We need an electric window regulator for the front doors of the new car: the unit that bolts inside the door and raises and lowers the glass. Plan on 200,000 a year, at €12 each built and tested, and no more than 2 kg. The glass weighs 4 kg and takes 70 N to move, seals included. I want at least 350 mm of travel in 4 s or less at 12 V. The side guides are loose, so your unit has to keep the glass level within 1 degree. The glass is curved, so its lower edge must be free to roll 10 degrees either way.

Stalled halfway, the glass should push with at least 200 N, to free a frozen seal, and at most 400 N. With the power off it must stay where it is. Count on 20,000 trips up, each ending in a stall against the frame, at -30 to 80 °C, with rain running down inside the door. It has to pass CISPR 25 for radio noise.

The unit has 60 mm of depth. The inner panel is 0.8 mm steel and only sound in a level band 200 mm high, so all fixings go there: six M6 bolts at most, 12 mm long, driven from the cabin side. We'll punch the holes where you ask. One fitter mounts it, so something must take the weight while the first bolt goes in. The glass comes with two M6 bolts, 397 mm apart give or take 1.5 mm. Our round two-way plug takes 2.8 x 0.8 mm ISO 8092 blades and reaches you through a 40 mm hole in the panel, which must be sealed.

## Design

## Keeping a wide glass level from a 200 mm band

The unit has to do the levelling, and its fixings may span only 200 mm of height for 350 mm of travel.

| Layout | At the brief's limits | Verdict |
|---|---|---|
| One 280 mm arm | its tip wanders 61 mm sideways over 350 mm of travel; 31 mm off centre, 70 N tips the glass with about 2 N m | loose guides can't hold 1° |
| Cable and two upright rails | each rail is over 350 mm long, so at least 150 mm hangs outside the band | no fixing at the ends |
| Two crossed arms | all fixings fit in 157 mm of height | chosen |

The motor swings a lift arm. A second arm, the equalizer, crosses it at mid length. One equalizer end slides in a fixed channel whose line passes through the main pivot; the other end and the lift arm's tip carry the glass channel. The crossing is 140 mm from the pivot and from all three ball studs, so the two channels stay parallel.

The lift arm is 280 mm long and swings from 48.8° above level to 41.9° below: 280 x (sin 48.8° + sin 41.9°) = 398 mm. The surplus lets the glass meet its frame before the gearing meets its own stops. A 350 mm arm would need 372 mm of channel for its two sliders, and only 366 mm is free between the glass bolts.

## Gearing for 4 s, 70 N and a glass that stays put

A single-start worm on a 62-tooth wheel, then a 9-tooth pinion on a sector cut at 120 teeth to the circle, give 62 x 13.3 = 827 to 1. The 90.7° swing takes 208 motor turns, or 3.6 s at 3500 rpm; 4 s would need 208 / 4 x 60 = 3120 rpm.

With the arm level, 70 N x 0.28 m = 19.6 N m. At a worm efficiency of 0.44 (friction 0.1) the motor gives 19.6 / 827 / 0.44 = 0.054 N m, against a rated 0.085. The rest covers friction in the linkage.

The worm's lead angle is 4.9°, so it locks once friction exceeds 0.08. A two-start worm would need 0.16, too much to expect of a greased mesh.

Nine teeth would be undercut at 20°, so the pinion is shifted by +0.5 module and the sector by -0.5. The centres stay at 129 mm.

## The stall at the top

The motor stalls at 0.32 N m, which after worm and bearing friction leaves about 8 N m at the pinion and 107 N m on the arm. With the arm at its steepest that is 107 / (0.28 x cos 48.8°) = 580 N at the glass, or about 520 N if the linkage loses a tenth to friction.

- **Lift arm:** 2.5 mm S500MC. With the load midway between the glass bolts, its slider takes 384 N. At the crossing's hole only 18.6 mm of its width is left: bending in the arm's plane gives 57 MPa and the ball's offset about 200 MPa, together about 256. If one slider takes the whole load, 520 N or 520 x 0.50 / 0.44 = 591 N at a worm friction of 0.08, that grows to 256 x 591 / 384 = 394 MPa. S355 would yield there; S500MC yields at 500. At -30 °C the motor's copper has a fifth less resistance and the stall is 1.24 times as strong: 394 x 1.24 = 489 MPa, too near yield, so the motor's current must be limited.
- **Pivot:** at most 2 kN on 15.8 x 2.5 mm is 51 MPa.
- **Crossing:** the equalizer's halves lie on both faces of the lift arm, welded to a disc that turns in it. With all 591 N on the equalizer's slider, its moment of 54.5 N m on four 4.5 mm welds, 5.3 mm from the centre, is 162 MPa.
- **Pinion:** one piece with its shaft, held by a bush above and a bracket below. The bracket's lip lies 0.4 mm under the sector's track and keeps it in mesh.
- **Damper:** rubber between wheel and shaft softens each of the 20,000 stalls.

## Fitting the depth and the door

Motor and worm lie flat beside the wheel; the can is 24 mm over its flats. The halves' different levels let the glass channel pass under the fixed one. The unit is 50 mm deep, or 53 mm with the glass rolled 10°.

A 12 mm bolt through the panel ends 2.8 mm above the lift arm's face. The arm's stiffener is 4 mm high at the pivot but drops to 2 mm before it passes there, which leaves 0.8 mm. A hook on the base plate hangs the unit on the panel. It could slip back out of a plain slot, so the panel gets a stepped one, 12 mm wide above and 9 mm below, 13° off level like the hook. The hook enters at the top and drops 2 mm; its toe, which stands out 3 mm beside the 8 mm stem, then catches on the cabin side by at least 2 mm. A slot at one end of the glass channel takes up the bolt spacing.

## Making 200,000 a year for €12

Most sheet parts come from galvanised coil and need no later plating. The gearbox is one moulding that locates both shafts. Die-cast aluminium would weigh 1.75 times as much for the same volume.

| Pieces | Material | Process and what it asks |
|---|---|---|
| Base plate 1.5, lower equalizer 2.5, gear cover 0.6 mm | galvanised DX51D; equalizer HX340LAD+Z | blank and press; one thickness, sloped or flared walls |
| Channels 1.2, upper equalizer 2.5, pinion bracket 2, glass rest 1.5 mm | galvanised HX340LAD+Z; fixed channel and glass rest DX51D | progressive die; bend radii |
| Lift arm | S500MC | blank, press, pierce, zinc plate; shallow ribs |
| Sector, 4 mm | 16MnCr5 | blank at close clearance, press, harden |
| Output shaft with pinion | 16MnCr5 | head, hob, harden, grind |
| Worm | C45 | turn, cut thread, broach, harden, grind |
| Pivot pin, rivets, studs, crossing disc | C10C | cold-head; turn the studs' necks |
| Gear housing, connector | PBT-GF30 | mould with side cores; even walls, draft |
| Sliders, worm wheel | acetal | mould; hob the wheel's teeth |
| Drive disc | C45, like the worm; stainless would cost more | progressive die, harden |
| Damper; boot | NBR; EPDM | mould |
| Thrust plate; thrust pad, gaskets; plug seal | spring steel; NBR; silicone | stamp from sheet |
| Terminals | brass C260 | blank, tin; moulded in |

Bought: the motor with its thermal cut-out, sintered bushes, O-rings, clip, M6 clinch nuts, screws, and two 4.7 nF capacitors that quench brush noise.

## Order of assembly

1. Rivet the sector to the lift arm, weld the equalizer round the crossing disc and rivet in the studs.
2. Weld the bracket under the base plate, press in four nuts, slide the plate over the sector and rivet the pivot pin.
3. Snap on the sliders, feed on the glass channel and raise its end tongues. Feed on the fixed channel and press in its two nuts, which also stop its slider.
4. Fit the shaft O-ring, bushes, thrust parts and worm in the housing, then motor and connector, output shaft, wheel, damper, disc and clip.
5. Crimp the cover, fit plug seal and boot, mesh the pinion and drive three screws from below.

## Check against the brief

| Target | Verdict |
|---|---|
| Travel 350 mm | met, 398 mm |
| 4 s at 12 V with 70 N | met, 3.6 s at the motor's rated speed |
| Stall push 200 to 400 N at mid travel | met at 20 °C by the sums: with 70 N off for glass and seals, an estimated 238 to 274 N at a worm friction of 0.1, and 321 N at 0.08; **missed** at -30 °C, where the motor is strongest: (321 + 70) x 1.24 - 70 = 415 N at 0.08, so it needs the current limit, and the push must be measured |
| Level within 1° | to be tested; equal links, and play estimated at 0.4° |
| Roll 10° | met, 12° |
| Stays put unpowered | to be tested; rests on worm friction above 0.08 |
| 20,000 stalls, -30 to 80 °C, rain | **missed** by the sums for the wheel, see below; the rest to be tested |
| CISPR 25 | to be tested; no chokes are fitted |
| Depth 60 mm | 53 mm, but open: the gearbox stands 9 mm above the rear bolts' seats, and the seats of the front, rear and channel bolts lie at three levels 1 mm apart, so the buyer must be asked for a panel with that bulge and those steps |
| Fixings in a 200 mm band | met, 157 mm between the outer bolts |
| Six M6 x 12 bolts | met, 0.8 mm clear of the arm |
| Hangs while the first bolt goes in | met by the hook's toe in its stepped slot; to be tried by one fitter |
| Glass bolts 397 ± 1.5 mm | met, one 6.6 mm hole and one 10 mm slot |
| Plug and sealed hole | blades met; sealing to be tested |
| 2 kg | met, 1.65 kg |
| €12 | not costed; coated coil, headed pins and the one-piece housing serve it, but parts, assembly and testing must be priced before release |

The push sets the motor's stall torque. At 0.4 N m the glass would get up to 430 N halfway, and at a worm friction of 0.08 it would push with 430 x 0.50 / 0.44 - 70 = 419 N. At 0.32 N m that is 430 x 0.8 x 0.50 / 0.44 - 70 = 321 N.

Weak spots still open:

- The acetal wheel's teeth take an estimated 44 to 60 MPa at stall, which is much in a hot door. Acetal yields near 65 MPa at 20 °C and at about half that at 80 °C, so the wheel needs a stronger plastic, to be worked out hot. Larger teeth would cost the worm its lock: module 1 instead of 0.8 already needs a friction of 0.1.
- The housing's far foot needs its stress worked out, then a stall test.

The model that follows still has the acetal wheel and no current limit. The stronger wheel and the limit must be in it before release, with the push halfway measured and the stalls run at both -30 and 80 °C, as the motor is strongest cold, and the hook tried in its slot by one fitter before the plate's die is ordered.

design.py (build123d, millimetres) builds the pieces and their assembly, and ends with product, the parts list, where each made piece names the folder of its shop programs. Its other words: bodies: what moves as one, the first standing still; joins: how the copies of a body hold; joints: a tree, each at 0 in the pose drawn; stops: copies that meet at the end of a range; loops: pins that close a linkage; couples: gears, screws, belts and cables; cables: drawn only; order: each copy with the way it comes from, and how far; show: about six seconds of the product at work; stands: false if it is held, hung or bolted down; mounted: what a wall, door or bench holds; part_of: the larger machine; yearly: how many are made in a year; spec: the ratings, loads, sizes and flows of such a product; turn: leaves its place by turning. Part 1 of 2:

FILE: design.py
from math import acos, copysign, cos, degrees, pi, radians, sin, tan

from build123d import *


# Linkage. Heights count from the top of the lift arm, which is level with the plate's motor seat.
DATUM = 25.5
LINK = 140  # crossing to the pivot and to each stud
ARM_T, ARM_TIP_Z, TAIL_ANGLE, TAIL_R, TAIL_W = 2.5, -6.5, 151.8, 91, 50
RIB_H, LOW_RIB_H, LAND_R, LAND_H = 4, 2, 19, 0.3
RIB_TOP = [(-110, RIB_H), (14, RIB_H, 8), (22, LOW_RIB_H, 6), (130, LOW_RIB_H)]  # steps down under the plate, to pass below a door bolt
CROSSING_D, END_PLAY = 24, 0.1  # at each face of the lift arm
FACE_Z, UNDER_Z, UPPER_TIP_Z = LAND_H + END_PLAY + ARM_T, -ARM_T - END_PLAY, 6  # tops of the equalizer's halves
JIG_HOLE_X, JIG_HOLE_D, BUTT_HOLE_X, BUTT_HOLE_D = 41, 4.5, -11, 5
WELD_PITCH, PROJECTION_D, PROJECTION_H = 7.5, 2.5, 0.8
NUGGET_D, NUGGET_H = 4.5, 0.25  # the projections melt down to nuggets, until the halves lie on the crossing disc's rim
UPPER_SIDE = [(-17, FACE_Z), (12, FACE_Z, 4), (20, UPPER_TIP_Z, 6), (LINK + 9, UPPER_TIP_Z)]
RIVET_R, RIVET_ANGLE = 83.5, 12
PIVOT_D, PIVOT_TAIL_D, RIVET_D, INNER_RIVET = 16, 12, 5, (38, 17)
PLAY, CUT_PLAY, RIVET_PLAY = 0.2, 0.3, 0.2  # at moulded faces, at cut faces, round rivets

# Base plate: x runs from the pivot to the pinion
PLATE_T, FLOOR_Z, STEP_Z, FRONT_EAR_Z, REAR_EAR_Z, WALL_DRAFT = 1.5, 5.6, 3, 14, 15, 15
EARS = [(x, side * y, z) for x, y, z in ((0, 47.5, FRONT_EAR_Z), (118, 59, REAR_EAR_Z)) for side in (1, -1)]
DIMPLE = 0.8
NUT_SHANK_D = 8.7  # M6 clinch nuts behind the sheet, for the door's M6 bolts, 12 long at most
WINDOWS = [(25, 0, 9)] + [(x, side * y, d) for x, y, d in ((10, 24, 10), (54.5, 11.5, 14), (81.5, 11.5, 10)) for side in (1, -1)]
HOOK = Pos(-16, 26) * Rot(0, 0, 27)  # root of the tab that hangs the unit on the door panel
TOE_Z, TOE_H = FRONT_EAR_Z + 1.5, 2.5  # its toe passes behind a panel of 0.8

# Channels and sliders: heights count from the channel's back
CHANNEL_T, CHANNEL_W, CHANNEL_H, CHANNEL_GAP, BEND_R = 1.2, 19, 8.5, 10.2, 1
WEB = CHANNEL_W / 2 - CHANNEL_T - BEND_R  # half of the flat back
INSIDE_Y, INSIDE_Z = CHANNEL_W / 2 - CHANNEL_T, CHANNEL_H - CHANNEL_T
CHANNEL_SECTION = [(-CHANNEL_GAP / 2, INSIDE_Z), (-INSIDE_Y, INSIDE_Z, BEND_R), (-INSIDE_Y, CHANNEL_T, BEND_R),
                   (INSIDE_Y, CHANNEL_T, BEND_R), (INSIDE_Y, INSIDE_Z, BEND_R), (CHANNEL_GAP / 2, INSIDE_Z)]
STAND_OFF = 10  # channel's back to the arm that carries it
BALL_D, BALL_Z, BALL_FLAT, NECK_D, NECK_R, COLLAR_H, STUD_TAIL_D = 8, 4.5, 2.5, 5.5, 0.6, 1.2, 5  # ball studs: the channel rolls 12 degrees each way
SLIDER_L, SLIDER_WALL, SLIDER_PLAY, SLIDER_SPRING = 22, 1.5, 0.15, 0.15  # the channel presses each rail in by SLIDER_SPRING
SOCKET_D, MOUTH_D, JAW_W, LIP_W = BALL_D + PLAY, 6.8, 6.6, 3.6
GLASS_LIPS, GLASS_WALLS = (-SLIDER_L / 2, 355), (-28, 377)
GLASS_HOLE_X, GLASS_SLOT_X, GLASS_BOLT_D, GLASS_SLOT_L = -24, 373, 6.6, 10  # for the glass's M6 bolts
FIXED_LIPS, FIXED_WALLS, FIXED_NUT_X = (-84, 84), (-92, 92), 103
FIXED_SIDE = [(-116.5, -6), (-116.5, CHANNEL_T, 2.4), (116.5, CHANNEL_T, 2.4), (116.5, -6)]
REST_X, REST_W, REST_T = 160, 17, 1.5
REST_HOLE_D = 3  # pilot
REST_SIDE = [(-7, 0), (17, 0, 3), (17, -6.5)]

# Gears
MODULE, SECTOR_TEETH = 2, 120
PINION_TEETH, SHIFT, BACKLASH = 9, 0.5, 0.2
CENTRES = MODULE * (SECTOR_TEETH + PINION_TEETH) / 2
SECTOR_T, SECTOR_TIP_R, FIRST_GAP, GAPS, TRACK_R = 4, 121, -55.5, 32, 107
SECTOR_HOLE, SECTOR_HOLE_D = (72, -67.5), 10
PINION_TIP_R, PINION_Z = 11.7, (-7, -1.2)
BRACKET_T, BRACKET_Z, BRACKET_X, PILOT_D, PILOT_HOLE_D = 2, PINION_Z[0] - 0.4, (-4, 10), 7, 7.15  # the pilot centres the gearbox before its screws are tightened
LIP_X = TRACK_R - 3 - CENTRES  # the bracket's lip reaches under the sector's greased track, 0.4 clear of it
BRACKET_HALF = [(-31.5, -PLATE_T), (-16, -PLATE_T, 2 * BRACKET_T), (-13, BRACKET_Z, BRACKET_T)]
BRACKET_SIDE = BRACKET_HALF + [(-y, *rest) for y, *rest in reversed(BRACKET_HALF)]
WORM_MODULE, WHEEL_TEETH, WORM_D, WORM_BACKLASH = 0.8, 62, 9.4, 0.2
TOOTH_GAIN = 0.25  # the plastic teeth are so much thicker, and the steel thread thinner
LEAD, WHEEL_R = pi * WORM_MODULE, WORM_MODULE * WHEEL_TEETH / 2
WHEEL_LEAD = 2 * pi * WHEEL_R * WORM_D / WORM_MODULE
WORM_TIP_R, WORM_ROOT_R, THREAD_END = WORM_D / 2 + WORM_MODULE, WORM_D / 2 - 1.25 * WORM_MODULE, 10
WORM_ENDS, WORM_SHOULDER, DOME_R, JOURNAL_D, HUB_D, JOURNAL_PLAY = (-30, 31), -22, 12, 4, 8, 0.03
END_JOURNAL_R, HUB_JOURNAL_R = (JOURNAL_D - JOURNAL_PLAY) / 2, (HUB_D - JOURNAL_PLAY) / 2
WORM_SIDE = [(END_JOURNAL_R - 0.4, WORM_ENDS[0]), (END_JOURNAL_R, WORM_ENDS[0] + 0.4), (END_JOURNAL_R, WORM_SHOULDER), (3.5, WORM_SHOULDER),
             (3.5, -THREAD_END - 2), (WORM_TIP_R, -THREAD_END), (WORM_TIP_R, THREAD_END), (3.5, THREAD_END + 2), (3.5, THREAD_END + 4),
             (HUB_JOURNAL_R, THREAD_END + 5), (HUB_JOURNAL_R, WORM_ENDS[1] - 0.4), (HUB_JOURNAL_R - 0.4, WORM_ENDS[1])]
MOTOR_SHAFT_D, DRIVE, DRIVE_L, DRIVE_PLAY, WORM_BORE_D, WORM_BORE = 5, 4, 6, 0.4, 4.1, 8  # the motor's square end floats in the worm's socket
THRUST_D, THRUST_T, PAD_D, PAD_T, PAD_SQUEEZE = 6, 1, 5.2, 3, 0.5  # the rubber pad behind the thrust plate takes up the end play
PAD_Y = WORM_ENDS[0] - THRUST_T - PAD_T + PAD_SQUEEZE

# Gearbox: the origin is on the output shaft, the worm lies along y
GEARBOX_TURN, WORM_X, WORM_Z, DRAFT = 2, WHEEL_R + WORM_D / 2, 10, 1
DRUM_R, DRUM_TOP = 31.5, 22.6
DRUM_IN_R, DRUM_FLOOR, UNDERSIDE, SPIGOT_R = 28.9, 3.5, 0.3, 14.5
CORD, COVER_RING_D, COVER_RING_Z = 1.5, 61, 20.3  # O-rings, squeezed by a fifth
BUSH_Z, BUSH_OD, BUSH_L = -1, 14, 12
END_BUSH_Y, END_BUSH_OD, END_BUSH_L, HUB_BUSH_Y, HUB_BUSH_OD, HUB_BUSH_L = -29, 8, 6, 22, 14, 8
BUSH_SEAT = 0.995  # of the bush's diameter: as much stretch as the plastic bears for good
FEET, FOOT_H = [(0, -37.5), (44.5, -3.5), (-5, 37.5)], 15  # screwed from under the plate
FLANGE_Y, FRAME_T, CAN_FLANGE_T, CAN_SCREW_X = 43, 4.6, 1.5, 23
MOTOR_Y = FLANGE_Y + FRAME_T
FLANGE = [(-33, 0, 4.5), (-11, -12.5, 12), (11, -12.5, 12), (33, 0, 4.5), (11, 12.5, 12), (-11, 12.5, 12)]
BRUSH_ROOM = 29, 20, 7  # width, height, corner
GASKET_T, REBATE, CAN_HOLE_D = 1.5, 1.15, 4  # a gasket lies in each face of the connector's frame
COVER_T, COVER_R, SKIRT_Z, TAB_W = 0.6, 32.3, 19, 5
FLARE_Z, FLARE_L, FLARE = 20.6, 1.4, 0.5  # the skirt's mouth opens at 20 degrees, to lead the O-ring in
MOUTH_R, SKIRT_GAP = COVER_R + FLARE, 0.4  # the housing's ribs are relieved round the skirt
TAB_ANGLES, CRIMP = (-60, 60, 180), 1.7
WHEEL_Z, WHEEL_FLOOR, HUB_R, RIM_R, DAMPER_TOP, LUG_T = (4, 15), 6.5, 11.6, 21.6, 13, 3.6
SHAFT_D, SQUARE, DISC_Z, DISC_T, GROOVE_D, CLIP_T, SHAFT_TOP = 10, 7, 15.2, 2, 6, 0.7, 20
JOURNAL_R, CORNER_R, LEAD_IN = (SHAFT_D - JOURNAL_PLAY) / 2, 4.5, 1.5  # the square's corners pass the O-ring, and a cone opens it
CLIP_Z, SHAFT_END = DISC_Z + DISC_T + 0.25, BRACKET_Z - BRACKET_T - 0.3
SHAFT_HEAD = [(0, SHAFT_END), (PILOT_D / 2, SHAFT_END, 0.5), (PILOT_D / 2, PINION_Z[0], 0.5), (PINION_TIP_R, PINION_Z[0]), (PINION_TIP_R, PINION_Z[1])]
DISC_TAB = 14, 20.5  # from and to, along the radius
DISC_SIDE = [(-10, DISC_Z + DISC_T), (DISC_T / 2, DISC_Z + DISC_T, 2.5 * DISC_T), (DISC_T / 2, WHEEL_FLOOR + 0.5)]
CUP, CUP_R, CUP_IN_R, CUP_TOP, SEAL_T = (79, 50), 17.4, 15.2, 15.5, 1.2
KEY_X, KEY_Y, CATCH_W, CATCH_H, CATCH_Z = 6, -11.2, 5, 1.2, (11, 12.8)  # two ribs key the harness plug, whose latch drops into a window
BLADE_W, BLADE_T, BLADE_TOP, LEAD_X, TERMINAL_Y = 2.8, 0.8, 9.5, 38.5, FLANGE_Y + FRAME_T / 2  # ISO 8092 tabs 2.8 x 0.8
TERMINALS = {"Short": (5.2, 62.2, -2, 75.5), "Long": (2.2, 59.2, -5, 82.5)}  # lead's z, drop's x, run's z, blade's x
TAG_Z, CAPACITOR_X, CAPACITOR_D, CAPACITOR_L, WIRE_D = -8, 6.9, 2.5, 3.8, 0.5  # on the motor: a capacitor from each brush's tag to the can quenches the sparks' noise
TAG_T, TAG_YS = 0.5, [WORM_Z - z for z, *_ in TERMINALS.values()]

STANDING = Align.CENTER, Align.CENTER, Align.MIN
UP, DOWN = (0, 0, 1), (0, 0, -1)


def polar(radius, angle):
    return radius * cos(radians(angle)), radius * sin(radians(angle))


def profile(corners, plane=Plane.XY):
    """A closed outline, run anticlockwise; a third number rounds that corner."""
    if sum(a[0] * b[1] - a[1] * b[0] for a, b in zip(corners, [*corners[1:], corners[0]])) < 0:
        corners = corners[::-1]
    with BuildSketch(plane) as sketch:
        with BuildLine():
            FilletPolyline([c[:2] for c in corners], radius=[sum(c[2:]) for c in corners], close=True)
        make_face()
    return sketch.sketch


def mirrored(corners):
    return corners + [(x, -y, *r) for x, y, *r in reversed(corners)]


def shifted(corners, by):
    """The line of corners moved to its right, with its bends kept concentric."""
    ways = [(Vector(b[:2]) - Vector(a[:2])).normalized() for a, b in zip(corners, corners[1:])]
    line = []
    for corner, a, b in zip(corners, ways[:1] + ways, ways + ways[-1:]):
        point = Vector(corner[:2]) + (a + b).rotate(Axis.Z, -90) * by / (1 + a.dot(b))
        line.append((point.X, point.Y, *(r + by * copysign(1, a.cross(b).Z) for r in corner[2:])))
    return line


def bent(corners, thickness, plane):
    """The section of a sheet that lies to the right of this line."""
    return profile(corners + shifted(corners, thickness)[::-1], plane)


def below(corners, depth, plane=Plane.XZ):
    """The section of all that lies deeper than depth under this line."""
    line = shifted(corners, depth)
    return profile([*line, (line[-1][0], -20), (line[0][0], -20)], plane)


def turned(corners, mode=Mode.ADD, at=Location()):
    revolve(at * profile(corners, Plane.XZ), Axis(at), mode=mode)


def make_turned(corners):
    with BuildPart() as part:
        turned(corners)
    return part.part


def pierce(holes):
    for x, y, d in holes:
        with Locations((x, y)):
            Cylinder(d / 2, 100, mode=Mode.SUBTRACT)


def tooth_gaps(module, teeth, shift, backlash, top, count):
    """Involute gaps of 20 degrees with round roots, out to the radius top; the first lies on the x axis."""
    pitch, angle = module * teeth / 2, radians(20)
    base, root = pitch * cos(angle), pitch + module * (shift - 1.25)
    flank, start = [], root + module / 4
    for r in (start + (top - start) * k / 4 for k in range(5)):
        roll = acos(min(base / r, 1))
        flank.append(polar(r, degrees((pi / 2 - 2 * shift * tan(angle) + backlash / module) / teeth + tan(roll) - roll - tan(angle) + angle)))
    other = [(x, -y) for x, y in flank]
    with BuildSketch() as gap:
        with BuildLine():
            for arc in (flank[:3], flank[2:], other[:3], other[2:], (flank[0], (root, 0), other[0])):
                ThreePointArc(*arc)
            Polyline(flank[-1], (top + 1, 0), other[-1])
        make_face()
    return [gap.sketch.rotate(Axis.Z, k * 360 / teeth) for k in range(count)]


def in_plate(x, y):
    """A place in the gearbox, measured on the base plate."""
    point = Vector(x, y).rotate(Axis.Z, GEARBOX_TURN)
    return CENTRES + point.X, point.Y


def in_tail(x, y):
    return tuple(Vector(x, y).rotate(Axis.Z, TAIL_ANGLE))[:2]


PLATE_HOLES = [(0, 0, PIVOT_TAIL_D + RIVET_PLAY), (CENTRES, 0, 2 * (SPIGOT_R + CUT_PLAY)), *WINDOWS, *((*in_plate(*foot), 5.5) for foot in FEET),
               *((x, y, NUT_SHANK_D) for x, y, _ in EARS)]
RIVETS = [polar(RIVET_R, RIVET_ANGLE), polar(RIVET_R, -RIVET_ANGLE), INNER_RIVET]
ARM_HOLES = [(0, 0, PIVOT_D), (LINK, 0, CROSSING_D), (2 * LINK, 0, STUD_TAIL_D + RIVET_PLAY),
             *((*in_tail(*place), RIVET_D + RIVET_PLAY) for place in RIVETS)]
SECTOR_HOLES = [(*SECTOR_HOLE, SECTOR_HOLE_D), *((*place, RIVET_D + RIVET_PLAY) for place in RIVETS)]
EQUALIZER_HOLES = [(JIG_HOLE_X, 0, JIG_HOLE_D), (LINK, 0, STUD_TAIL_D + RIVET_PLAY)]
WELDS = [(x * WELD_PITCH / 2, y * WELD_PITCH / 2) for x in (1, -1) for y in (1, -1)]


def plate_form(depth):
    """All that lies deeper than depth under the plate's upper face."""
    wall = [(-60, 35), (33, 35, 30), (50, 25.5, 20), (82, 25.5, 14), (103, 49, 10), (210, 49)]
    floor = [(-70, FLOOR_Z), (66, FLOOR_Z, 6), (72.5, STEP_Z, 4.5), (92.5, STEP_Z, 4.5), (97, 0, 3), (220, 0)]
    rim = [(-45, FRONT_EAR_Z), (15, FRONT_EAR_Z, 60), (75, REAR_EAR_Z, 60), (195, REAR_EAR_Z)]
    with BuildPart() as tray:
        wide = shifted(wall, -depth / cos(radians(WALL_DRAFT)) - 2 * tan(radians(WALL_DRAFT)))
        extrude(profile(mirrored(wide), Plane.XY.offset(REAR_EAR_Z + 2)), 22, dir=DOWN, taper=WALL_DRAFT)
        extrude(below(floor, depth), 85, both=True, mode=Mode.SUBTRACT)
        fillet([e for e in tray.edges(Select.LAST) if e.center().Y ** 2 > 100 and e.center().Z < 8], 2 + depth)
    with BuildPart() as form:
        extrude(below(rim, depth), 85, both=True)
        add(tray.part, mode=Mode.SUBTRACT)
        fillet([e for e in form.edges(Select.LAST) if e.bounding_box().min.Z > FRONT_EAR_Z - depth - 0.1 and abs(e.center().Y) < 55], 3.5 - depth)
        for x, y, z in EARS:
            turned([(0, -DIMPLE), (5.6, -DIMPLE), (7.5, 0), (7.5, 1), (0, 1)], Mode.SUBTRACT, Pos(x, y, z - depth))
        turned([(0, -0.4), (2.4, -0.4), (3, 0), (3, 1), (0, 1)], Mode.SUBTRACT, Pos(107.5, 55.5, REAR_EAR_Z - depth))  # tells left from right
        hook = below([(-4, FLOOR_Z), (0, FLOOR_Z, 1.5), (0.7, 22, 3), (9, 22)], depth, Plane.YZ.offset(-9))
        extrude(HOOK * hook, 15, dir=Vector(1, 0, 0).rotate(Axis.Z, HOOK.orientation.Z))
    return form.part


def plate_outline():
    side = [(-9.5, 58.5, 4), (7.5, 58.5, 9), (18, 40.5, 10), (37, 39, 25), (50, 31, 20), (80, 31, 15), (104, 66.5, 10), (124, 66.5, 6)]
    far_end = [(132, 60, 4), (132, 55.5, 2), (127, 53, 2), (127, 45.5, 2), (131, 42, 4), (133, 32, 3), (142, 32, 6)]
    seat = [(160, 20, 20), (180.5, 6, 7), (180.5, -6, 5), (171, -11, 4), (166, -16, 4), (141, -28, 14), (139, -43, 5), (141, -53, 3), (135, -57, 2), (133, -63, 3)]
    front = [(-9.5, -35, 2), (-19, -27, 3), (-20, -22, 1), (-25.5, -21, 1), (-25.5, 16, 1), (-20, 17, 1.5), (-19.3, 22), (-24.5, 23.5), (-25, 30), (-13.6, 30),
             (-11, 25.5, 1), (-8.5, 26.5, 1), (-9.5, 34, 3)]
    return profile(side + far_end + seat + mirrored(side)[len(side):] + front)


def make_base_plate():
    with BuildPart() as plate:
        add(plate_form(0))
        add(plate_form(PLATE_T), mode=Mode.SUBTRACT)
        extrude(plate_outline(), 30, both=True, mode=Mode.INTERSECT)
        foot, top = FLOOR_Z + 0.01, TOE_Z + TOE_H
        round_hook = [(-30, foot), (-19.8, foot), (-19.8, TOE_Z, 0.5), (-22.5, TOE_Z, 1), (-22.5, top, 1), (-12.4, top, 2), (-12.4, foot), (-10.5, foot), (-10.5, 25), (-30, 25)]
        extrude(profile(round_hook, Plane.XZ), 40, dir=(0, 1, 0), mode=Mode.SUBTRACT)
        pierce(PLATE_HOLES)
    return plate.part


def rib(corners, top, slope, depth):
    """A pressed rib on this outline, whose top follows the line top."""
    with BuildPart() as ridge:
        with BuildSketch(Plane.XY.offset(-depth)):
            add(profile(corners))
            offset(amount=-depth * tan(radians(slope / 2)))
        extrude(amount=top[0][1] + 0.2, dir=UP, taper=90 - slope)
        extrude(below(top, depth), 85, both=True, mode=Mode.INTERSECT)
        fillet(ridge.edges(Select.NEW), 4 - depth)
    return ridge.part


def arm_form(depth):
    """All that lies deeper than depth under the lift arm's upper face."""
    waist = *in_tail(INNER_RIVET[0], 10.5), 25  # leaves a flat for the inner rivet
    main_rib = [(112, -12.5, 11), (112, 12.5, 11), (4.3, 17.3, 25), (*in_tail(67, -15.5), 9), (*in_tail(67, 15.5), 9), waist, (-4.3, -17.3, 25)]
    tip_rib = mirrored([(165, 11, 9), (250, 8.5, 8)])
    ribs = (main_rib, RIB_TOP, 35), (tip_rib, [(130, LOW_RIB_H), (300, LOW_RIB_H)], 30)
    with BuildPart() as form:
        extrude(below([(-110, 0), (255, 0, 8), (269, ARM_TIP_Z, 6), (305, ARM_TIP_Z)], depth), 85, both=True)
        for corners, top, slope in ribs:
            add(rib(corners, top, slope, depth))
            fillet(form.edges(Select.LAST).filter_by(Plane.XY).group_by(Axis.Z)[0], 2 + depth)
        turned([(0, -ARM_T), (LAND_R + LAND_H, -ARM_T), (LAND_R + LAND_H, 0), (LAND_R, LAND_H), (0, LAND_H)], at=Pos(LINK, 0, -depth))  # the upper equalizer turns on this land
    return form.part


def arm_outline():
    with BuildSketch() as outline:
        Circle(TAIL_R)
        Rectangle(2 * TAIL_R, TAIL_W, TAIL_ANGLE, (Align.MIN, Align.CENTER), Mode.INTERSECT)
        fillet(outline.vertices().sort_by_distance((0, 0))[2:], 2)
        Circle(TAIL_W / 2)
        add(profile(mirrored([(0, TAIL_W / 2), (LINK - 15, 18.8, 2), (LINK - 13, 21.3, 2), (LINK + 12, 21.3, 4), (LINK + 18, 15.8, 6),
                              (258, 12.5, 30), (2 * LINK + 9, 8, 7.5)])))
    return outline.sketch


def make_lift_arm():
    with BuildPart() as arm:
        add(arm_form(0))
        add(arm_form(ARM_T), mode=Mode.SUBTRACT)
        extrude(arm_outline(), 30, both=True, mode=Mode.INTERSECT)
        pierce(ARM_HOLES)
    return arm.part

def sector_form(depth):
    """All that lies deeper than depth under the sector's face, with its grease groove."""
    groove = [(0, 0), (TRACK_R - 1.8, 0), (TRACK_R - 0.8, -0.5), (TRACK_R + 0.8, -0.5), (TRACK_R + 1.8, 0), (180, 0)]
    with BuildPart() as form:
        revolve(below([(r, z - depth) for r, z in groove], 0), Axis.Z)
    return form.part

def sector_outline():
    with BuildSketch() as outline:
        with BuildLine():
            rim = CenterArc((0, 0), SECTOR_TIP_R, FIRST_GAP, 101)
            tongue = [(42.5, 25, 4), (29, 25, 6), (29, 8, 6), (54, 8, 12)]  # for the inner rivet
            back = [*tongue, (76, -20, 25), (64, -43, 50), (38.5, -71, 40), (45.5, -104.5, 5), (*polar(123.7, -60.6), 2), (*polar(123.7, FIRST_GAP), 0)]
            FilletPolyline(rim @ 1, *(c[:2] for c in back), rim @ 0, radius=[c[2] for c in back])
        make_face()
        add([gap.rotate(Axis.Z, FIRST_GAP) for gap in tooth_gaps(MODULE, SECTOR_TEETH, -SHIFT, BACKLASH, 124, GAPS)], mode=Mode.SUBTRACT)
    return outline.sketch  # the uncut rim at each end stops the pinion


def make_sector():
    with BuildPart() as sector:
        add(sector_form(0))
        add(sector_form(SECTOR_T), mode=Mode.SUBTRACT)
        extrude(sector_outline(), 10, both=True, mode=Mode.INTERSECT)
        pierce(SECTOR_HOLES)
    return sector.part


def at_welds(z, d, height, mode=Mode.ADD):
    """A round of this diameter at each of the crossing's four welds."""
    with Locations([(x, y, z + height / 2) for x, y in WELDS]):
        Cylinder(d / 2, abs(height), mode=mode)


def upper_outline():
    return profile(mirrored([(UPPER_SIDE[0][0], 14.5, 7), (15, 14.5, 50), (UPPER_SIDE[-1][0], 8.2, 8)]))


def make_upper_equalizer(welded=True):
    with BuildPart() as half:
        extrude(bent(UPPER_SIDE, ARM_T, Plane.XZ), 20, both=True)
        extrude(upper_outline(), 10, both=True, mode=Mode.INTERSECT)
        pierce([*EQUALIZER_HOLES, (BUTT_HOLE_X, 0, BUTT_HOLE_D)])
        at_welds(FACE_Z, PROJECTION_D, -PROJECTION_H, Mode.SUBTRACT)  # the pits behind the projections
        at_welds(FACE_Z - ARM_T, *((NUGGET_D, -NUGGET_H) if welded else (PROJECTION_D, -PROJECTION_H)))
    return half.part


def lower_form(depth, projections=True):
    """All that lies deeper than depth under the lower equalizer half's upper face."""
    step, run = ARM_TIP_Z + 1.6, UNDER_Z - 1.2
    with BuildPart() as form:
        extrude(below([(-35, UNDER_Z), (23, UNDER_Z, 10), (30, run, 8), (104, run, 10), (111, step, 8), (LINK + 30, step)], depth), 35, both=True)
        dish = shifted([(0, ARM_TIP_Z), (11.2, ARM_TIP_Z, 2), (14.2, step, 4), (17, step)], depth)
        turned([*dish, (17, 0), (0, 0)], Mode.SUBTRACT, Pos(LINK, 0))
        if projections:
            at_welds(UNDER_Z - depth, PROJECTION_D, PROJECTION_H)
    return form.part


def lower_outline():
    with BuildSketch() as outline:
        Circle(LAND_R + 2)
        add(profile(mirrored([(0, 14.5), (LINK + 3, 9.8, 4), (LINK + 9, 4.5, 4)])))
    return outline.sketch


def make_lower_equalizer(welded=True):
    with BuildPart() as half:
        add(lower_form(0, not welded))
        add(lower_form(ARM_T), mode=Mode.SUBTRACT)
        extrude(lower_outline(), 15, both=True, mode=Mode.INTERSECT)
        pierce(EQUALIZER_HOLES)
        if welded:
            at_welds(UNDER_Z, NUGGET_D, NUGGET_H)
    return half.part


CROSSING_R, CROSSING_H = (CROSSING_D - PLAY) / 2, FACE_Z - ARM_T - UNDER_Z
CROSSING_SIDE = [(0, NUGGET_H), (9, NUGGET_H), (9.5, 0), (CROSSING_R, 0, 0.3), (CROSSING_R, CROSSING_H, 0.3), (9.5, CROSSING_H), (9, CROSSING_H - NUGGET_H), (0, CROSSING_H - NUGGET_H)]


def make_crossing_disc():  # turns in the lift arm; its rim sets the end play and shuts the welds' spatter in
    return make_turned(CROSSING_SIDE)


# Rivets as (radius, height) from the head to the shoulder at z = 0, then tail, grip, and the set head's diameter and height
PIVOT_L, BALL_AT = ARM_T + 2 * END_PLAY, STAND_OFF - BALL_Z
PIVOT_PIN = [(10, PIVOT_L + 2.5, 0.8), (10, PIVOT_L, 0.3), ((PIVOT_D - PLAY) / 2, PIVOT_L), ((PIVOT_D - PLAY) / 2, 0)], PIVOT_TAIL_D, PLATE_T, 16, 3
STUD = [(NECK_D / 2, BALL_AT), (NECK_D / 2, COLLAR_H, NECK_R), (BALL_D / 2, COLLAR_H), (BALL_D / 2, 0)], STUD_TAIL_D, ARM_T, 7.5, 1.2
SECTOR_RIVET = [(3.25, 0.8, 0.5), (3.25, 0)], RIVET_D, SECTOR_T + ARM_T, 8, 1.8


def make_rivet(head, tail, grip, set_d, set_h):
    return make_turned([(0, head[0][1]), *head, (tail / 2, 0), (tail / 2, -grip), (set_d / 2, -grip), (set_d / 2, -grip - set_h, min(0.6 * set_h, 1)), (0, -grip - set_h)])


def make_pivot_pin():  # fast in the plate; the lift arm turns on its shoulder
    return make_rivet(*PIVOT_PIN)


def make_stud():
    with BuildPart() as stud:
        add(make_rivet(*STUD))
        with Locations((0, 0, BALL_AT)):
            Sphere(BALL_D / 2)
        fillet(stud.edges(Select.NEW).filter_by(GeomType.CIRCLE), NECK_R)
        split(bisect_by=Plane.XY.offset(BALL_AT + BALL_FLAT), keep=Keep.BOTTOM)
    return stud.part


def make_sector_rivet():
    return make_rivet(*SECTOR_RIVET)


def socket():
    """Room for the ball: open downward under the lip, and upward over the seats on both sides of it."""
    with BuildPart() as room:
        Sphere(SOCKET_D / 2)
        Cylinder(MOUTH_D / 2, CHANNEL_H)
        for way, mode in ((-1, Mode.INTERSECT), (1, Mode.SUBTRACT)):
            with BuildSketch():
                Circle(SOCKET_D / 2)
                Rectangle(LIP_W, 2 * SOCKET_D, mode=mode)
            extrude(amount=way * CHANNEL_H / 2)
    return room.part


def make_slider():  # a sprung frame whose two jaws snap over the ball; in the channel they can't open
    end, side, bow = SLIDER_L / 2, INSIDE_Y - SLIDER_PLAY, INSIDE_Y + SLIDER_SPRING
    outline = profile(mirrored([(-end, side, 2.5), (-JAW_W / 2, bow, 20), (JAW_W / 2, bow, 20), (end, side, 2.5)]))
    quarter = [(JAW_W / 2, 1.8, 0.3), (JAW_W / 2, bow - SLIDER_WALL, 0.8), (end - SLIDER_WALL, side - SLIDER_WALL, 1)]
    window = profile(mirrored([(-x, y, r) for x, y, r in reversed(quarter)] + quarter))
    with BuildPart() as slider:
        for way, to in ((UP, INSIDE_Z - SLIDER_PLAY), (DOWN, CHANNEL_T + SLIDER_PLAY)):
            extrude(Pos(0, 0, BALL_Z) * outline, abs(to - BALL_Z), dir=way, taper=DRAFT / 2)
        chamfer(slider.faces().filter_by(Plane.XY).edges(), 0.6)
        for way in (UP, DOWN):
            extrude(Pos(0, 0, BALL_Z) * window, CHANNEL_H / 2, dir=way, taper=-DRAFT / 2, mode=Mode.SUBTRACT)
        with Locations((end, 0, BALL_Z), (-end, 0, BALL_Z)):  # the ends are cut down, so that the jaws give
            Box(4 * SLIDER_WALL, CHANNEL_GAP, CHANNEL_H, align=STANDING, mode=Mode.SUBTRACT)
        add(Pos(0, SLIDER_SPRING, BALL_Z) * socket(), mode=Mode.SUBTRACT)
        split(bisect_by=Plane.XZ, keep=Keep.BOTTOM)
        mirror(about=Plane.XZ)
    return slider.part


def wall_side(lips, walls):
    """A channel's wall from the side: full height under the lips, running out toward the ends."""
    return [(walls[0], -1), (walls[0], 4), (lips[0], 5.8), (lips[0], CHANNEL_H + 1), (lips[1], CHANNEL_H + 1), (lips[1], 5.8), (walls[1], 4), (walls[1], -1)]


def channel(lips, walls):
    extrude(bent(CHANNEL_SECTION, CHANNEL_T, Plane.YZ), 400, both=True)
    extrude(profile(wall_side(lips, walls), Plane.XZ), CHANNEL_W, both=True, mode=Mode.INTERSECT)


def glass_back():
    return profile(mirrored([(GLASS_WALLS[0] - 6, 4, 2), (GLASS_WALLS[0] - 1, WEB, 1), (GLASS_WALLS[1] + 1, WEB, 1), (GLASS_WALLS[1] + 6, 4, 2)]))


def make_glass_channel(staked=True):
    with BuildPart() as rail:
        channel(GLASS_LIPS, GLASS_WALLS)
        extrude(glass_back(), CHANNEL_T, dir=UP)
        pierce([(GLASS_HOLE_X, 0, GLASS_BOLT_D)])
        with BuildSketch():
            with Locations((GLASS_SLOT_X, 0)):
                SlotOverall(GLASS_SLOT_L, GLASS_BOLT_D)
        extrude(amount=CHANNEL_T, mode=Mode.SUBTRACT)
        for x, way in zip(GLASS_LIPS, (-1, 1)) if staked else ():  # tongues raised once the sliders are in
            with Locations((x + way * CHANNEL_T / 2, 0, CHANNEL_T)):
                Box(CHANNEL_T, 10, 2, align=STANDING)
            with Locations((x + way * (CHANNEL_T + 1), 0)):
                Box(2, 10, CHANNEL_T, align=STANDING, mode=Mode.SUBTRACT)
    return rail.part


def fixed_back():
    end = [(FIXED_WALLS[1] + 2.5, WEB, 1), (FIXED_NUT_X - 4, 11, 5), (FIXED_NUT_X + 4, 11, 6), (FIXED_NUT_X + 10.5, 2.5)]  # flat eyes
    half = [*end, (130, 2.5)]
    return profile(mirrored([(-x, y, *r) for x, y, *r in reversed(half)] + half))


def make_fixed_channel():
    with BuildPart() as back:
        extrude(bent(FIXED_SIDE, CHANNEL_T, Plane.XZ), 15, both=True)
        extrude(fixed_back(), 10, both=True, mode=Mode.INTERSECT)
    with BuildPart() as rail:
        channel(FIXED_LIPS, FIXED_WALLS)
        add(back.part)
        pierce([(side * FIXED_NUT_X, 0, NUT_SHANK_D) for side in (1, -1)])
    return rail.part


def make_glass_rest():
    with BuildPart() as rest:
        extrude(bent(REST_SIDE, REST_T, Plane.YZ), REST_W / 2, both=True)
        pierce([(0, 0, REST_HOLE_D)])
        fillet(rest.faces().sort_by(Axis.Z)[0].edges().filter_by(Axis.Y), 2)
    return rest.part


ALONG_WORM = Pos(WORM_X, 0, WORM_Z) * Rot(-90, 0, 0)  # z along the worm


def across_worm(y):
    return Plane(ALONG_WORM).offset(y)


def bar(start, end, width):
    return bent(shifted([start, end], -width / 2), width, Plane.XY)


def drafted(outline, low, high, mode=Mode.ADD):
    """A moulded body that is widest at the worm's height, where the mould parts."""
    for way, to in ((UP, high), (DOWN, low)):
        extrude(Pos(0, 0, WORM_Z) * outline, abs(to - WORM_Z), dir=way, taper=DRAFT, mode=mode)


def wheel_room():  # round the boss that the wheel turns on
    with BuildPart() as room:
        turned([(0, DRUM_TOP), (0, 14.6), (9.4, 14.6, 0.5), (9.5, WHEEL_Z[0] - 0.1), (12, WHEEL_Z[0] - 0.1), (12.5, DRUM_FLOOR),
                (DRUM_IN_R - 0.3, DRUM_FLOOR, 0.4), (DRUM_IN_R, DRUM_TOP)])
    return room.part


def underside_rooms():  # seats of the bush and the O-ring, the side block's hollow and the screws' holes
    with BuildPart() as rooms:
        seat, tight = BUSH_Z + BUSH_L, BUSH_SEAT * BUSH_OD / 2
        turned([(0, BUSH_Z), (tight + 0.07, BUSH_Z), (tight, BUSH_Z + 6), (tight, seat), (6.23, seat), (6.17, seat + 2.1), (5.35, seat + 2.1), (5.3, 14.6), (0, 14.6)])
        extrude(profile([(38.2, 5.2, 1), (48.5, 5.2, 1), (54.7, 20.4, 1), (54.7, 28.8, 1), (38.2, 28.8, 1)], Plane.XY.offset(UNDERSIDE)), 12.4, dir=UP, taper=DRAFT)
        with Locations(FEET):
            Cone(4.2 / 2, 3.9 / 2, FOOT_H, align=STANDING)
    return rooms.part


def worm_room():  # bores for the thrust plate, the worm and its bushes, the brush holder and the motor's screws
    with BuildPart() as room:
        pocket, end, hub = (THRUST_D + PLAY) / 2, BUSH_SEAT * END_BUSH_OD / 2, BUSH_SEAT * HUB_BUSH_OD / 2
        turned([(0, PAD_Y), (pocket, PAD_Y), (pocket + 0.05, END_BUSH_Y), (end, END_BUSH_Y), (end, END_BUSH_Y + END_BUSH_L), (end + 0.6, -15), (5.9, -12.5),
                (6.2, HUB_BUSH_Y), (hub, HUB_BUSH_Y), (hub, HUB_BUSH_Y + HUB_BUSH_L), (hub + 0.4, FLANGE_Y), (0, FLANGE_Y)], at=ALONG_WORM)
        with BuildSketch(across_worm(FLANGE_Y)):
            RectangleRounded(*BRUSH_ROOM)
        extrude(amount=-7.5, taper=DRAFT)
        with BuildSketch(across_worm(FLANGE_Y)):
            with GridLocations(2 * CAN_SCREW_X, 0, 2, 1):
                Circle(3 / 2)
        extrude(amount=-7.5)
    return room.part


def make_gear_housing():
    with BuildPart() as box:  # round the brushes, with the flange for the motor
        drafted(profile([(WORM_X + y, x, *r) for x, y, *r in mirrored([(33, 17, 2), (FLANGE_Y - 3, 17), (FLANGE_Y - 3, 35), (50, 35)])]), -3, 23)
        extrude(profile(FLANGE, across_worm(FLANGE_Y)), 15, dir=(0, -1, 0), mode=Mode.INTERSECT)
    with BuildPart() as ribs:
        for start, end, top in (((29, 9), (40, 9), 19.5), ((WORM_X + 1, 9.5), (WORM_X + 1, 34), 20), *(((41, y), (53, y), 17.5) for y in (17, 21.5, 26))):
            extrude(Pos(0, 0, 14) * bar(start, end, 1.5), top - 14, dir=UP, taper=DRAFT)
        turned([(0, SKIRT_Z - SKIRT_GAP), (MOUTH_R + SKIRT_GAP, SKIRT_Z - SKIRT_GAP), (MOUTH_R + SKIRT_GAP + 0.1, DRUM_TOP), (0, DRUM_TOP)], Mode.SUBTRACT)
    with BuildPart() as housing:
        spigot = [(0, BUSH_Z), (9.4, BUSH_Z), (9.5, UNDERSIDE), (SPIGOT_R - 2, UNDERSIDE), (SPIGOT_R - 1.9, -PLATE_T), (SPIGOT_R - 0.05, -PLATE_T), (SPIGOT_R, UNDERSIDE)]
        ring_seat = [(DRUM_R - 0.15, COVER_RING_Z), (COVER_RING_D / 2 + 0.02, COVER_RING_Z), (COVER_RING_D / 2 - 0.02, DRUM_TOP, 0.4)]
        turned([*spigot, (DRUM_R - 0.2, UNDERSIDE, 1.5), (DRUM_R, WORM_Z), *ring_seat, (0, DRUM_TOP)])
        for angle in TAB_ANGLES:  # notches for the cover's tabs
            notch = profile(mirrored([(DRUM_R - 1.4, TAB_W / 2 + 1.6), (DRUM_R + 1, TAB_W / 2 + 1.6)]))
            extrude(Rot(0, 0, angle) * notch, WORM_Z, dir=UP, taper=DRAFT, mode=Mode.SUBTRACT)
        turned([(0, -36), (6.2, -36, 1.5), (6.6, -17), (8.5, -13), (8.5, HUB_BUSH_Y - 3), (9.3, HUB_BUSH_Y - 2), (9.3, 34), (0, 34)], at=ALONG_WORM)
        add(box.part)
        for side in (1, -1):
            turned([(0, 35.5), (4, 35.5, 0.5), (4, FLANGE_Y), (0, FLANGE_Y)], at=ALONG_WORM * Pos(side * CAN_SCREW_X, 0))
        drafted(profile([(35, 3), (50, 3, 3), (57, 20, 3), (57, 31, 2), (35, 31)]), UNDERSIDE, 15)
        for x, y in FEET:
            drafted(Pos(x, y) * Face(Wire.make_circle(5)), 0, FOOT_H)
        for web in (((0, -33.5), (0, -30)), ((41, -3.5), (36, -3.5)), ((44.5, 0), (44.5, 4))):  # tie the feet in
            drafted(bar(*web, 3), 1, FOOT_H - 1)
        for gusset in (((-3, -37), (-13, -27)), ((3, -37), (9, -28.5))):
            drafted(bar(*gusset, 1.8), 3, FOOT_H - 2)
        for start, end, width in (((-4.5, 34), (-4, 29), 3.5), ((-7.5, 37), (-15, 25.5), 2.4), ((-2, 37.5), (5, 29), 2.4)):  # the far foot's web and gussets
            drafted(bar(start, end, width), UNDERSIDE, FOOT_H - 2)
        add(ribs.part)
        with BuildSketch(Plane.XY.offset(WORM_Z)):  # pad over the worm's end bush
            with Locations((WORM_X, -28)):
                Circle(3.4)
        extrude(amount=7.5, taper=DRAFT)
        add([wheel_room(), underside_rooms(), worm_room()], mode=Mode.SUBTRACT)
    return housing.part


def cover_form(depth):
    """All that lies deeper than depth inside the cover's outer face."""
    rim, panel = DRUM_TOP + COVER_T, DRUM_TOP + 1.3
    line = shifted([(0, panel), (0.6, panel), (1.4, panel + 0.5), (5, panel + 0.5), (7, panel), (26.5, panel), (28, rim), (COVER_R, rim, 1.8),
                    (COVER_R, FLARE_Z, COVER_T), (MOUTH_R, FLARE_Z - FLARE_L), (MOUTH_R, 0)], depth)
    with BuildPart() as form:
        turned([*line, (0, 0)])
        with BuildSketch(Plane.XY.offset(panel - depth)):
            with PolarLocations(14.5, 8, 22.5):
                SlotOverall(13, 2.6)
        extrude(amount=0.45, taper=60)
    return form.part


def make_gear_cover(crimped=True):
    inner, tip = MOUTH_R - COVER_T, WORM_Z - COVER_T
    hooked = [(inner, WORM_Z), (inner - CRIMP, WORM_Z), (inner - CRIMP, tip), (MOUTH_R, tip, COVER_T)]
    straight = [(inner, tip - CRIMP + 0.15), (MOUTH_R, tip - CRIMP + 0.15)]
    with BuildPart() as tabs:
        turned([(MOUTH_R, SKIRT_Z), (inner, SKIRT_Z), *(hooked if crimped else straight)])
        with BuildSketch():
            for angle in TAB_ANGLES:  # trimmed from two sides
                with Locations(polar(inner - CRIMP / 2, angle)):
                    Rectangle(12, TAB_W, 90 * round(angle / 90))
        extrude(amount=SKIRT_Z, mode=Mode.INTERSECT)
    with BuildPart() as cover:
        add(cover_form(0))
        add(cover_form(COVER_T), mode=Mode.SUBTRACT)
        split(bisect_by=Plane.XY.offset(SKIRT_Z))
        add(tabs.part)
    return cover.part


def groove_half(radius):
    return LEAD / 4 + (TOOTH_GAIN + WORM_BACKLASH) / 2 + (radius - WORM_D / 2) * tan(radians(20))


def make_worm():
    groove = profile(mirrored([(r, groove_half(r)) for r in (WORM_ROOT_R, WORM_TIP_R + 0.1)]), Plane.XZ)
    turn = Solid.sweep(groove.face(), Edge.make_helix(LEAD, LEAD, WORM_D / 2), is_frenet=True)
    with BuildPart() as worm:
        turned([(0, WORM_ENDS[0]), *WORM_SIDE[:3], (0, WORM_SHOULDER)])
        with Locations((0, 0, WORM_ENDS[0] + DOME_R)):  # the domed tip spins on the thrust plate
            Sphere(DOME_R, mode=Mode.INTERSECT)
        floor = WORM_ENDS[1] - WORM_BORE
        turned([(0, WORM_SHOULDER), *WORM_SIDE[3:], (WORM_BORE_D / 2, WORM_ENDS[1]), (WORM_BORE_D / 2, floor), (0, floor)])
        with BuildSketch(Plane.XY.offset(WORM_ENDS[1])):
            Rectangle(DRIVE, DRIVE)
        extrude(amount=-DRIVE_L, mode=Mode.SUBTRACT)
        for k in range(-5, 5):
            add(Pos(0, 0, k * LEAD) * turn, mode=Mode.SUBTRACT)
    return worm.part


def make_thrust_plate():
    with BuildPart() as plate:
        Cylinder(THRUST_D / 2, THRUST_T, align=STANDING)
    return plate.part


def make_thrust_pad():  # 70 Shore A; at stall it fills its pocket
    with BuildPart() as pad:
        Cylinder(PAD_D / 2, PAD_T, align=STANDING)
    return pad.part

def make_worm_wheel(hobbed=True):
    low, high = WHEEL_Z
    with BuildPart() as wheel:
        tip = WHEEL_R + WORM_MODULE
        turned([(9.65, low), (tip - 0.1, low), (tip, high), (RIM_R + 0.1, high), (RIM_R, WHEEL_FLOOR, 0.6), (HUB_R, WHEEL_FLOOR, 0.6), (HUB_R - 0.1, high), (9.55, high)])
        with BuildSketch(Plane.XY.offset(WHEEL_FLOOR)):
            with PolarLocations(RIM_R - 3.5, 3, 60):
                Rectangle(8.5, LUG_T)
        extrude(amount=DAMPER_TOP - WHEEL_FLOOR, taper=DRAFT / 2)
        if hobbed:
            twist = 360 / WHEEL_LEAD
            gap = Pos(0, 0, low - 1) * Rot(0, 0, twist * (low - 1 - WORM_Z)) * tooth_gaps(WORM_MODULE, WHEEL_TEETH, 0, -TOOTH_GAIN, tip + 0.1, 1)[0]
            cut = Solid.extrude_linear_with_rotation(gap.face(), (0, 0, low - 1), (0, 0, high - low + 2), twist * (high - low + 2))
            with PolarLocations(0, WHEEL_TEETH):
                add(cut, mode=Mode.SUBTRACT)
    return wheel.part


def make_damper():  # 80 Shore A
    with BuildPart() as damper:
        with BuildSketch(Plane.XY.offset(WHEEL_FLOOR)):
            Circle(RIM_R - 0.3)
            Circle(HUB_R + 0.2, mode=Mode.SUBTRACT)
            for angle, width in ((0, DISC_T), (60, LUG_T)):  # slits for the disc's tabs and the wheel's lugs
                with PolarLocations(DISC_TAB[0] + 4.6, 3, angle):
                    Rectangle(10, width, mode=Mode.SUBTRACT)
            with PolarLocations(17, 6, 30):
                Circle(1.25, mode=Mode.SUBTRACT)
        extrude(amount=DAMPER_TOP - WHEEL_FLOOR)
    return damper.part


def disc_outline():
    with BuildSketch() as outline:
        Circle(HUB_R - 0.5)
        with PolarLocations(0, 3):
            add(profile([(0, DISC_SIDE[0][0]), (DISC_TAB[1], DISC_SIDE[0][0], 5), (DISC_TAB[1], -2 * DISC_T), (0, -2 * DISC_T)]))
        Rectangle(SQUARE + PLAY, SQUARE + PLAY, mode=Mode.SUBTRACT)
    return outline.sketch


def make_drive_disc():
    with BuildPart() as disc:
        extrude(Pos(0, 0, DISC_Z) * disc_outline(), DISC_T, dir=UP)
        tab = bent([(-2 * DISC_T - 0.5, DISC_Z + DISC_T), *DISC_SIDE[1:]], DISC_T, Plane.YZ.offset(DISC_TAB[0]))
        for angle in (0, 120, 240):
            extrude(tab.rotate(Axis.Z, angle), DISC_TAB[1] - DISC_TAB[0], dir=(*polar(1, angle), 0))
    return disc.part


def pinion_outline():
    with BuildSketch() as outline:
        Circle(PINION_TIP_R)
        add(tooth_gaps(MODULE, PINION_TEETH, SHIFT, BACKLASH, PINION_TIP_R + 0.1, PINION_TEETH), mode=Mode.SUBTRACT)
    return outline.sketch


def make_output_shaft():  # in one piece with the pinion
    groove_top, square_top = CLIP_Z + CLIP_T + 0.05, CLIP_Z - 0.05
    with BuildPart() as shaft:
        turned([*SHAFT_HEAD, (JOURNAL_R, PINION_Z[1], 0.5), (JOURNAL_R, DISC_Z - LEAD_IN), (CORNER_R, DISC_Z), (CORNER_R, square_top), (SQUARE / 2, square_top),
                (SQUARE / 2, CLIP_Z), (GROOVE_D / 2, CLIP_Z), (GROOVE_D / 2, groove_top), (SQUARE / 2, groove_top), (SQUARE / 2, SHAFT_TOP, 0.5), (0, SHAFT_TOP)])
        for section, (low, high) in ((pinion_outline(), PINION_Z), (Face.make_rect(SQUARE, SQUARE), (DISC_Z, square_top))):
            with BuildSketch(Plane.XY.offset(low)):
                Circle(PINION_TIP_R + 1)
                add(section, mode=Mode.SUBTRACT)
            extrude(amount=high - low, mode=Mode.SUBTRACT)
    return shaft.part


def bracket_outline(reach):
    """A bridge over the pinion, with a lip that is the sector's outboard bearing and keeps it in mesh."""
    near, far = BRACKET_X
    return profile(mirrored([(LIP_X, 8, 3), (near, 8, 1.5), (near, reach, 2), (far, reach, 2)]))


def make_pinion_bracket():
    with BuildPart() as bracket:
        extrude(bent(BRACKET_SIDE, BRACKET_T, Plane.YZ), -LIP_X, both=True)
        extrude(bracket_outline(BRACKET_SIDE[-1][0]), 10, both=True, mode=Mode.INTERSECT)
        pierce([(0, 0, PILOT_HOLE_D)])
    return bracket.part


def terminal_outline(kind):
    lead_z, drop_x, run_z, blade_x = TERMINALS[kind]
    strip = [(LEAD_X, lead_z + 1), (drop_x + 1, lead_z + 1, 1.5), (drop_x + 1, run_z + 1, 0.5), (blade_x - BLADE_W / 2, run_z + 1, 0.5)]
    blade = [(blade_x - BLADE_W / 2, BLADE_TOP, 0.8), (blade_x + BLADE_W / 2, BLADE_TOP, 0.8), (blade_x + BLADE_W / 2, run_z - 1, 1.5)]
    return profile([*strip, *blade, (drop_x - 1, run_z - 1, 1.5), (drop_x - 1, lead_z - 1, 0.5), (LEAD_X, lead_z - 1)])


def make_terminal(kind):
    with BuildPart() as terminal:
        extrude(terminal_outline(kind), BLADE_T / 2, both=True)
    return terminal.part


IN_CONNECTOR = Pos(0, TERMINAL_Y) * Rot(90, 0, 0)


def plug_room():
    with BuildPart() as room:
        turned([(0, 0), (CUP_IN_R - 0.25, 0), (CUP_IN_R, CUP_TOP), (0, CUP_TOP)], at=Rot(0, 0, -90))
        for x in (-KEY_X, KEY_X):
            extrude(bar((x, -CUP_R), (x, KEY_Y), 1.8), CUP_TOP - 1, dir=UP, taper=DRAFT / 2, mode=Mode.SUBTRACT)
        crest = CATCH_H - CUP_IN_R
        ramp = [(-CUP_R, 0), (crest + 0.2, 0), (crest, CATCH_Z[1] + 0.3), (-CUP_IN_R - 0.1, CUP_TOP - 0.1), (-CUP_R, CUP_TOP - 0.1)]  # leads the latch to its window
        extrude(profile(ramp, Plane.YZ), KEY_X, both=True, mode=Mode.SUBTRACT)
    return Pos(CUP) * room.part


def catch_window():  # the boot shuts it from outside
    with BuildPart() as window:
        with BuildSketch(Plane.XY.offset(CATCH_Z[0])):
            add(Pos(CUP) * bar((0, -2 * CUP_R), (0, CATCH_H + 0.5 - CUP_IN_R), CATCH_W))
        extrude(amount=CATCH_Z[1] - CATCH_Z[0])
    return window.part


def connector_hollow():
    with BuildPart() as hollow:
        extrude(profile([(61.2, 32.6, 1), (77.5, 32.6, 0.55), (67.6, 36.6, 12), (61.2, 44.5, 0.6)], Plane.XY.offset(-2.5)), 10.3, dir=UP, taper=DRAFT / 2)
    return hollow.part


def make_gasket():  # lies round the motor's brush holder
    with BuildPart() as gasket:
        with BuildSketch():
            for margin, mode in ((2.1, Mode.ADD), (0.1, Mode.SUBTRACT)):
                RectangleRounded(BRUSH_ROOM[0] + 2 * margin, BRUSH_ROOM[1] + 2 * margin, BRUSH_ROOM[2] + margin, mode=mode)
        extrude(amount=GASKET_T)
    return gasket.part


def make_connector(terminals=TERMINALS):
    with BuildPart() as connector:
        extrude(profile(FLANGE, across_worm(FLANGE_Y)), FRAME_T, dir=(0, 1, 0))  # clamped between housing and motor
        extrude(profile([(38, -2.5), (60, -2.5), (60, WORM_Z), (50, WORM_Z)], Plane.XZ.offset(-FLANGE_Y)), FRAME_T, dir=(0, 1, 0))
        with BuildSketch(across_worm(FLANGE_Y)):
            RectangleRounded(*BRUSH_ROOM)
            with GridLocations(2 * CAN_SCREW_X, 0, 2, 1):
                Circle(CAN_HOLE_D / 2)
        extrude(amount=FRAME_T, mode=Mode.SUBTRACT)
        with BuildSketch(across_worm(FLANGE_Y), across_worm(MOTOR_Y - REBATE)):
            Rectangle(BRUSH_ROOM[0] + 5, 30)  # rebates for the gaskets
        extrude(amount=REBATE, mode=Mode.SUBTRACT)
        arm = [(59, 30.6, 1), (85.5, 30.6, 3), (90.5, 38.5), (66, MOTOR_Y), (58.4, MOTOR_Y)]
        extrude(profile(arm, Plane.XY.offset(WORM_Z)), WORM_Z + 2.5, dir=DOWN, taper=DRAFT / 2)
        turned([(0, -2.5), (CUP_R - 0.2, -2.5, 1.5), (CUP_R, WORM_Z), (CUP_R - 0.1, CUP_TOP, 0.6), (0, CUP_TOP)], at=Pos(CUP))
        for x in (62, 72, 82):
            extrude(Pos(0, 0, WORM_Z) * bar((x, 28.6), (x, 31.5), 2), WORM_Z + 2.5, dir=DOWN, taper=DRAFT)
        keel = [(56.5, FLANGE_Y + 0.2), (85.5, FLANGE_Y + 0.2), (85.5, MOTOR_Y - 0.2), (56.5, MOTOR_Y - 0.2)]  # round the terminals
        extrude(profile(keel, Plane.XY.offset(-2.5)), 5, dir=DOWN, taper=DRAFT)
        add([plug_room(), catch_window(), connector_hollow(), *(IN_CONNECTOR * make_terminal(kind) for kind in terminals)], mode=Mode.SUBTRACT)
    return connector.part


def make_plug_seal():  # the latched plug presses on it
    with BuildPart() as seal:
        with BuildSketch():
            Circle(CUP_IN_R)
            split(bisect_by=Plane.XZ.offset(-KEY_Y), keep=Keep.BOTTOM)  # lies against the keys
            with Locations([(x - CUP[0], TERMINAL_Y - CUP[1]) for *_, x in TERMINALS.values()]):  # slits that grip the blades
                Rectangle(BLADE_W - PLAY, BLADE_T - PLAY, mode=Mode.SUBTRACT)
        extrude(amount=SEAL_T)
    return seal.part


BOOT_LIP = 23.3, 16.5


def make_boot():
    with BuildPart() as boot:
        grip = 0.94 * CUP_R  # stretched over the cup
        turned([(grip, WORM_Z), (19.5, WORM_Z, 0.5), (19.5, BOOT_LIP[1] + 0.7, 0.6), (BOOT_LIP[0], BOOT_LIP[1] - 0.8, 0.4), (BOOT_LIP[0], BOOT_LIP[1] + 0.6, 0.6),
                (17.8, 20, 1), (17, 21, 0.6), (15, 21, 0.6), (15, CUP_TOP), (grip, CUP_TOP)])
    return boot.part


def can_section(z, radius=17.3, flats=24):
    with BuildSketch(Plane.XY.offset(z)) as section:
        Circle(radius)
        Rectangle(3 * radius, flats, mode=Mode.INTERSECT)
        fillet(section.vertices(), 8)
    return section.sketch


def make_motor():
    with BuildPart() as motor:
        loft([can_section(CAN_FLANGE_T, 19.3, 24.6), can_section(10)])  # the can flares into its flange
        extrude(can_section(10), 41)
        fillet(motor.edges().group_by(Axis.Z)[-1], 6)
        with Locations((0, 0, 51)):
            Cylinder(5.5, 5.5, align=STANDING)  # end bearing
        fillet(motor.edges().group_by(Axis.Z)[-1], 3)
        extrude(profile(FLANGE), CAN_FLANGE_T, dir=UP)
        with BuildSketch():  # the brush holder centres the motor in the housing
            RectangleRounded(BRUSH_ROOM[0] - 0.3, BRUSH_ROOM[1] - 0.3, BRUSH_ROOM[2])
            with Locations((5.5, 2)):
                Rectangle(10, 10, align=Align.MIN, mode=Mode.SUBTRACT)
        extrude(amount=-10)
        with Locations([(6, y, TAG_Z) for y in TAG_YS]):
            Box(2, 1.5, TAG_T)  # brush terminals
        pierce([(side * CAN_SCREW_X, 0, CAN_HOLE_D) for side in (1, -1)])
        Cylinder(MOTOR_SHAFT_D / 2 + 0.02, 40, mode=Mode.SUBTRACT)
    return motor.part
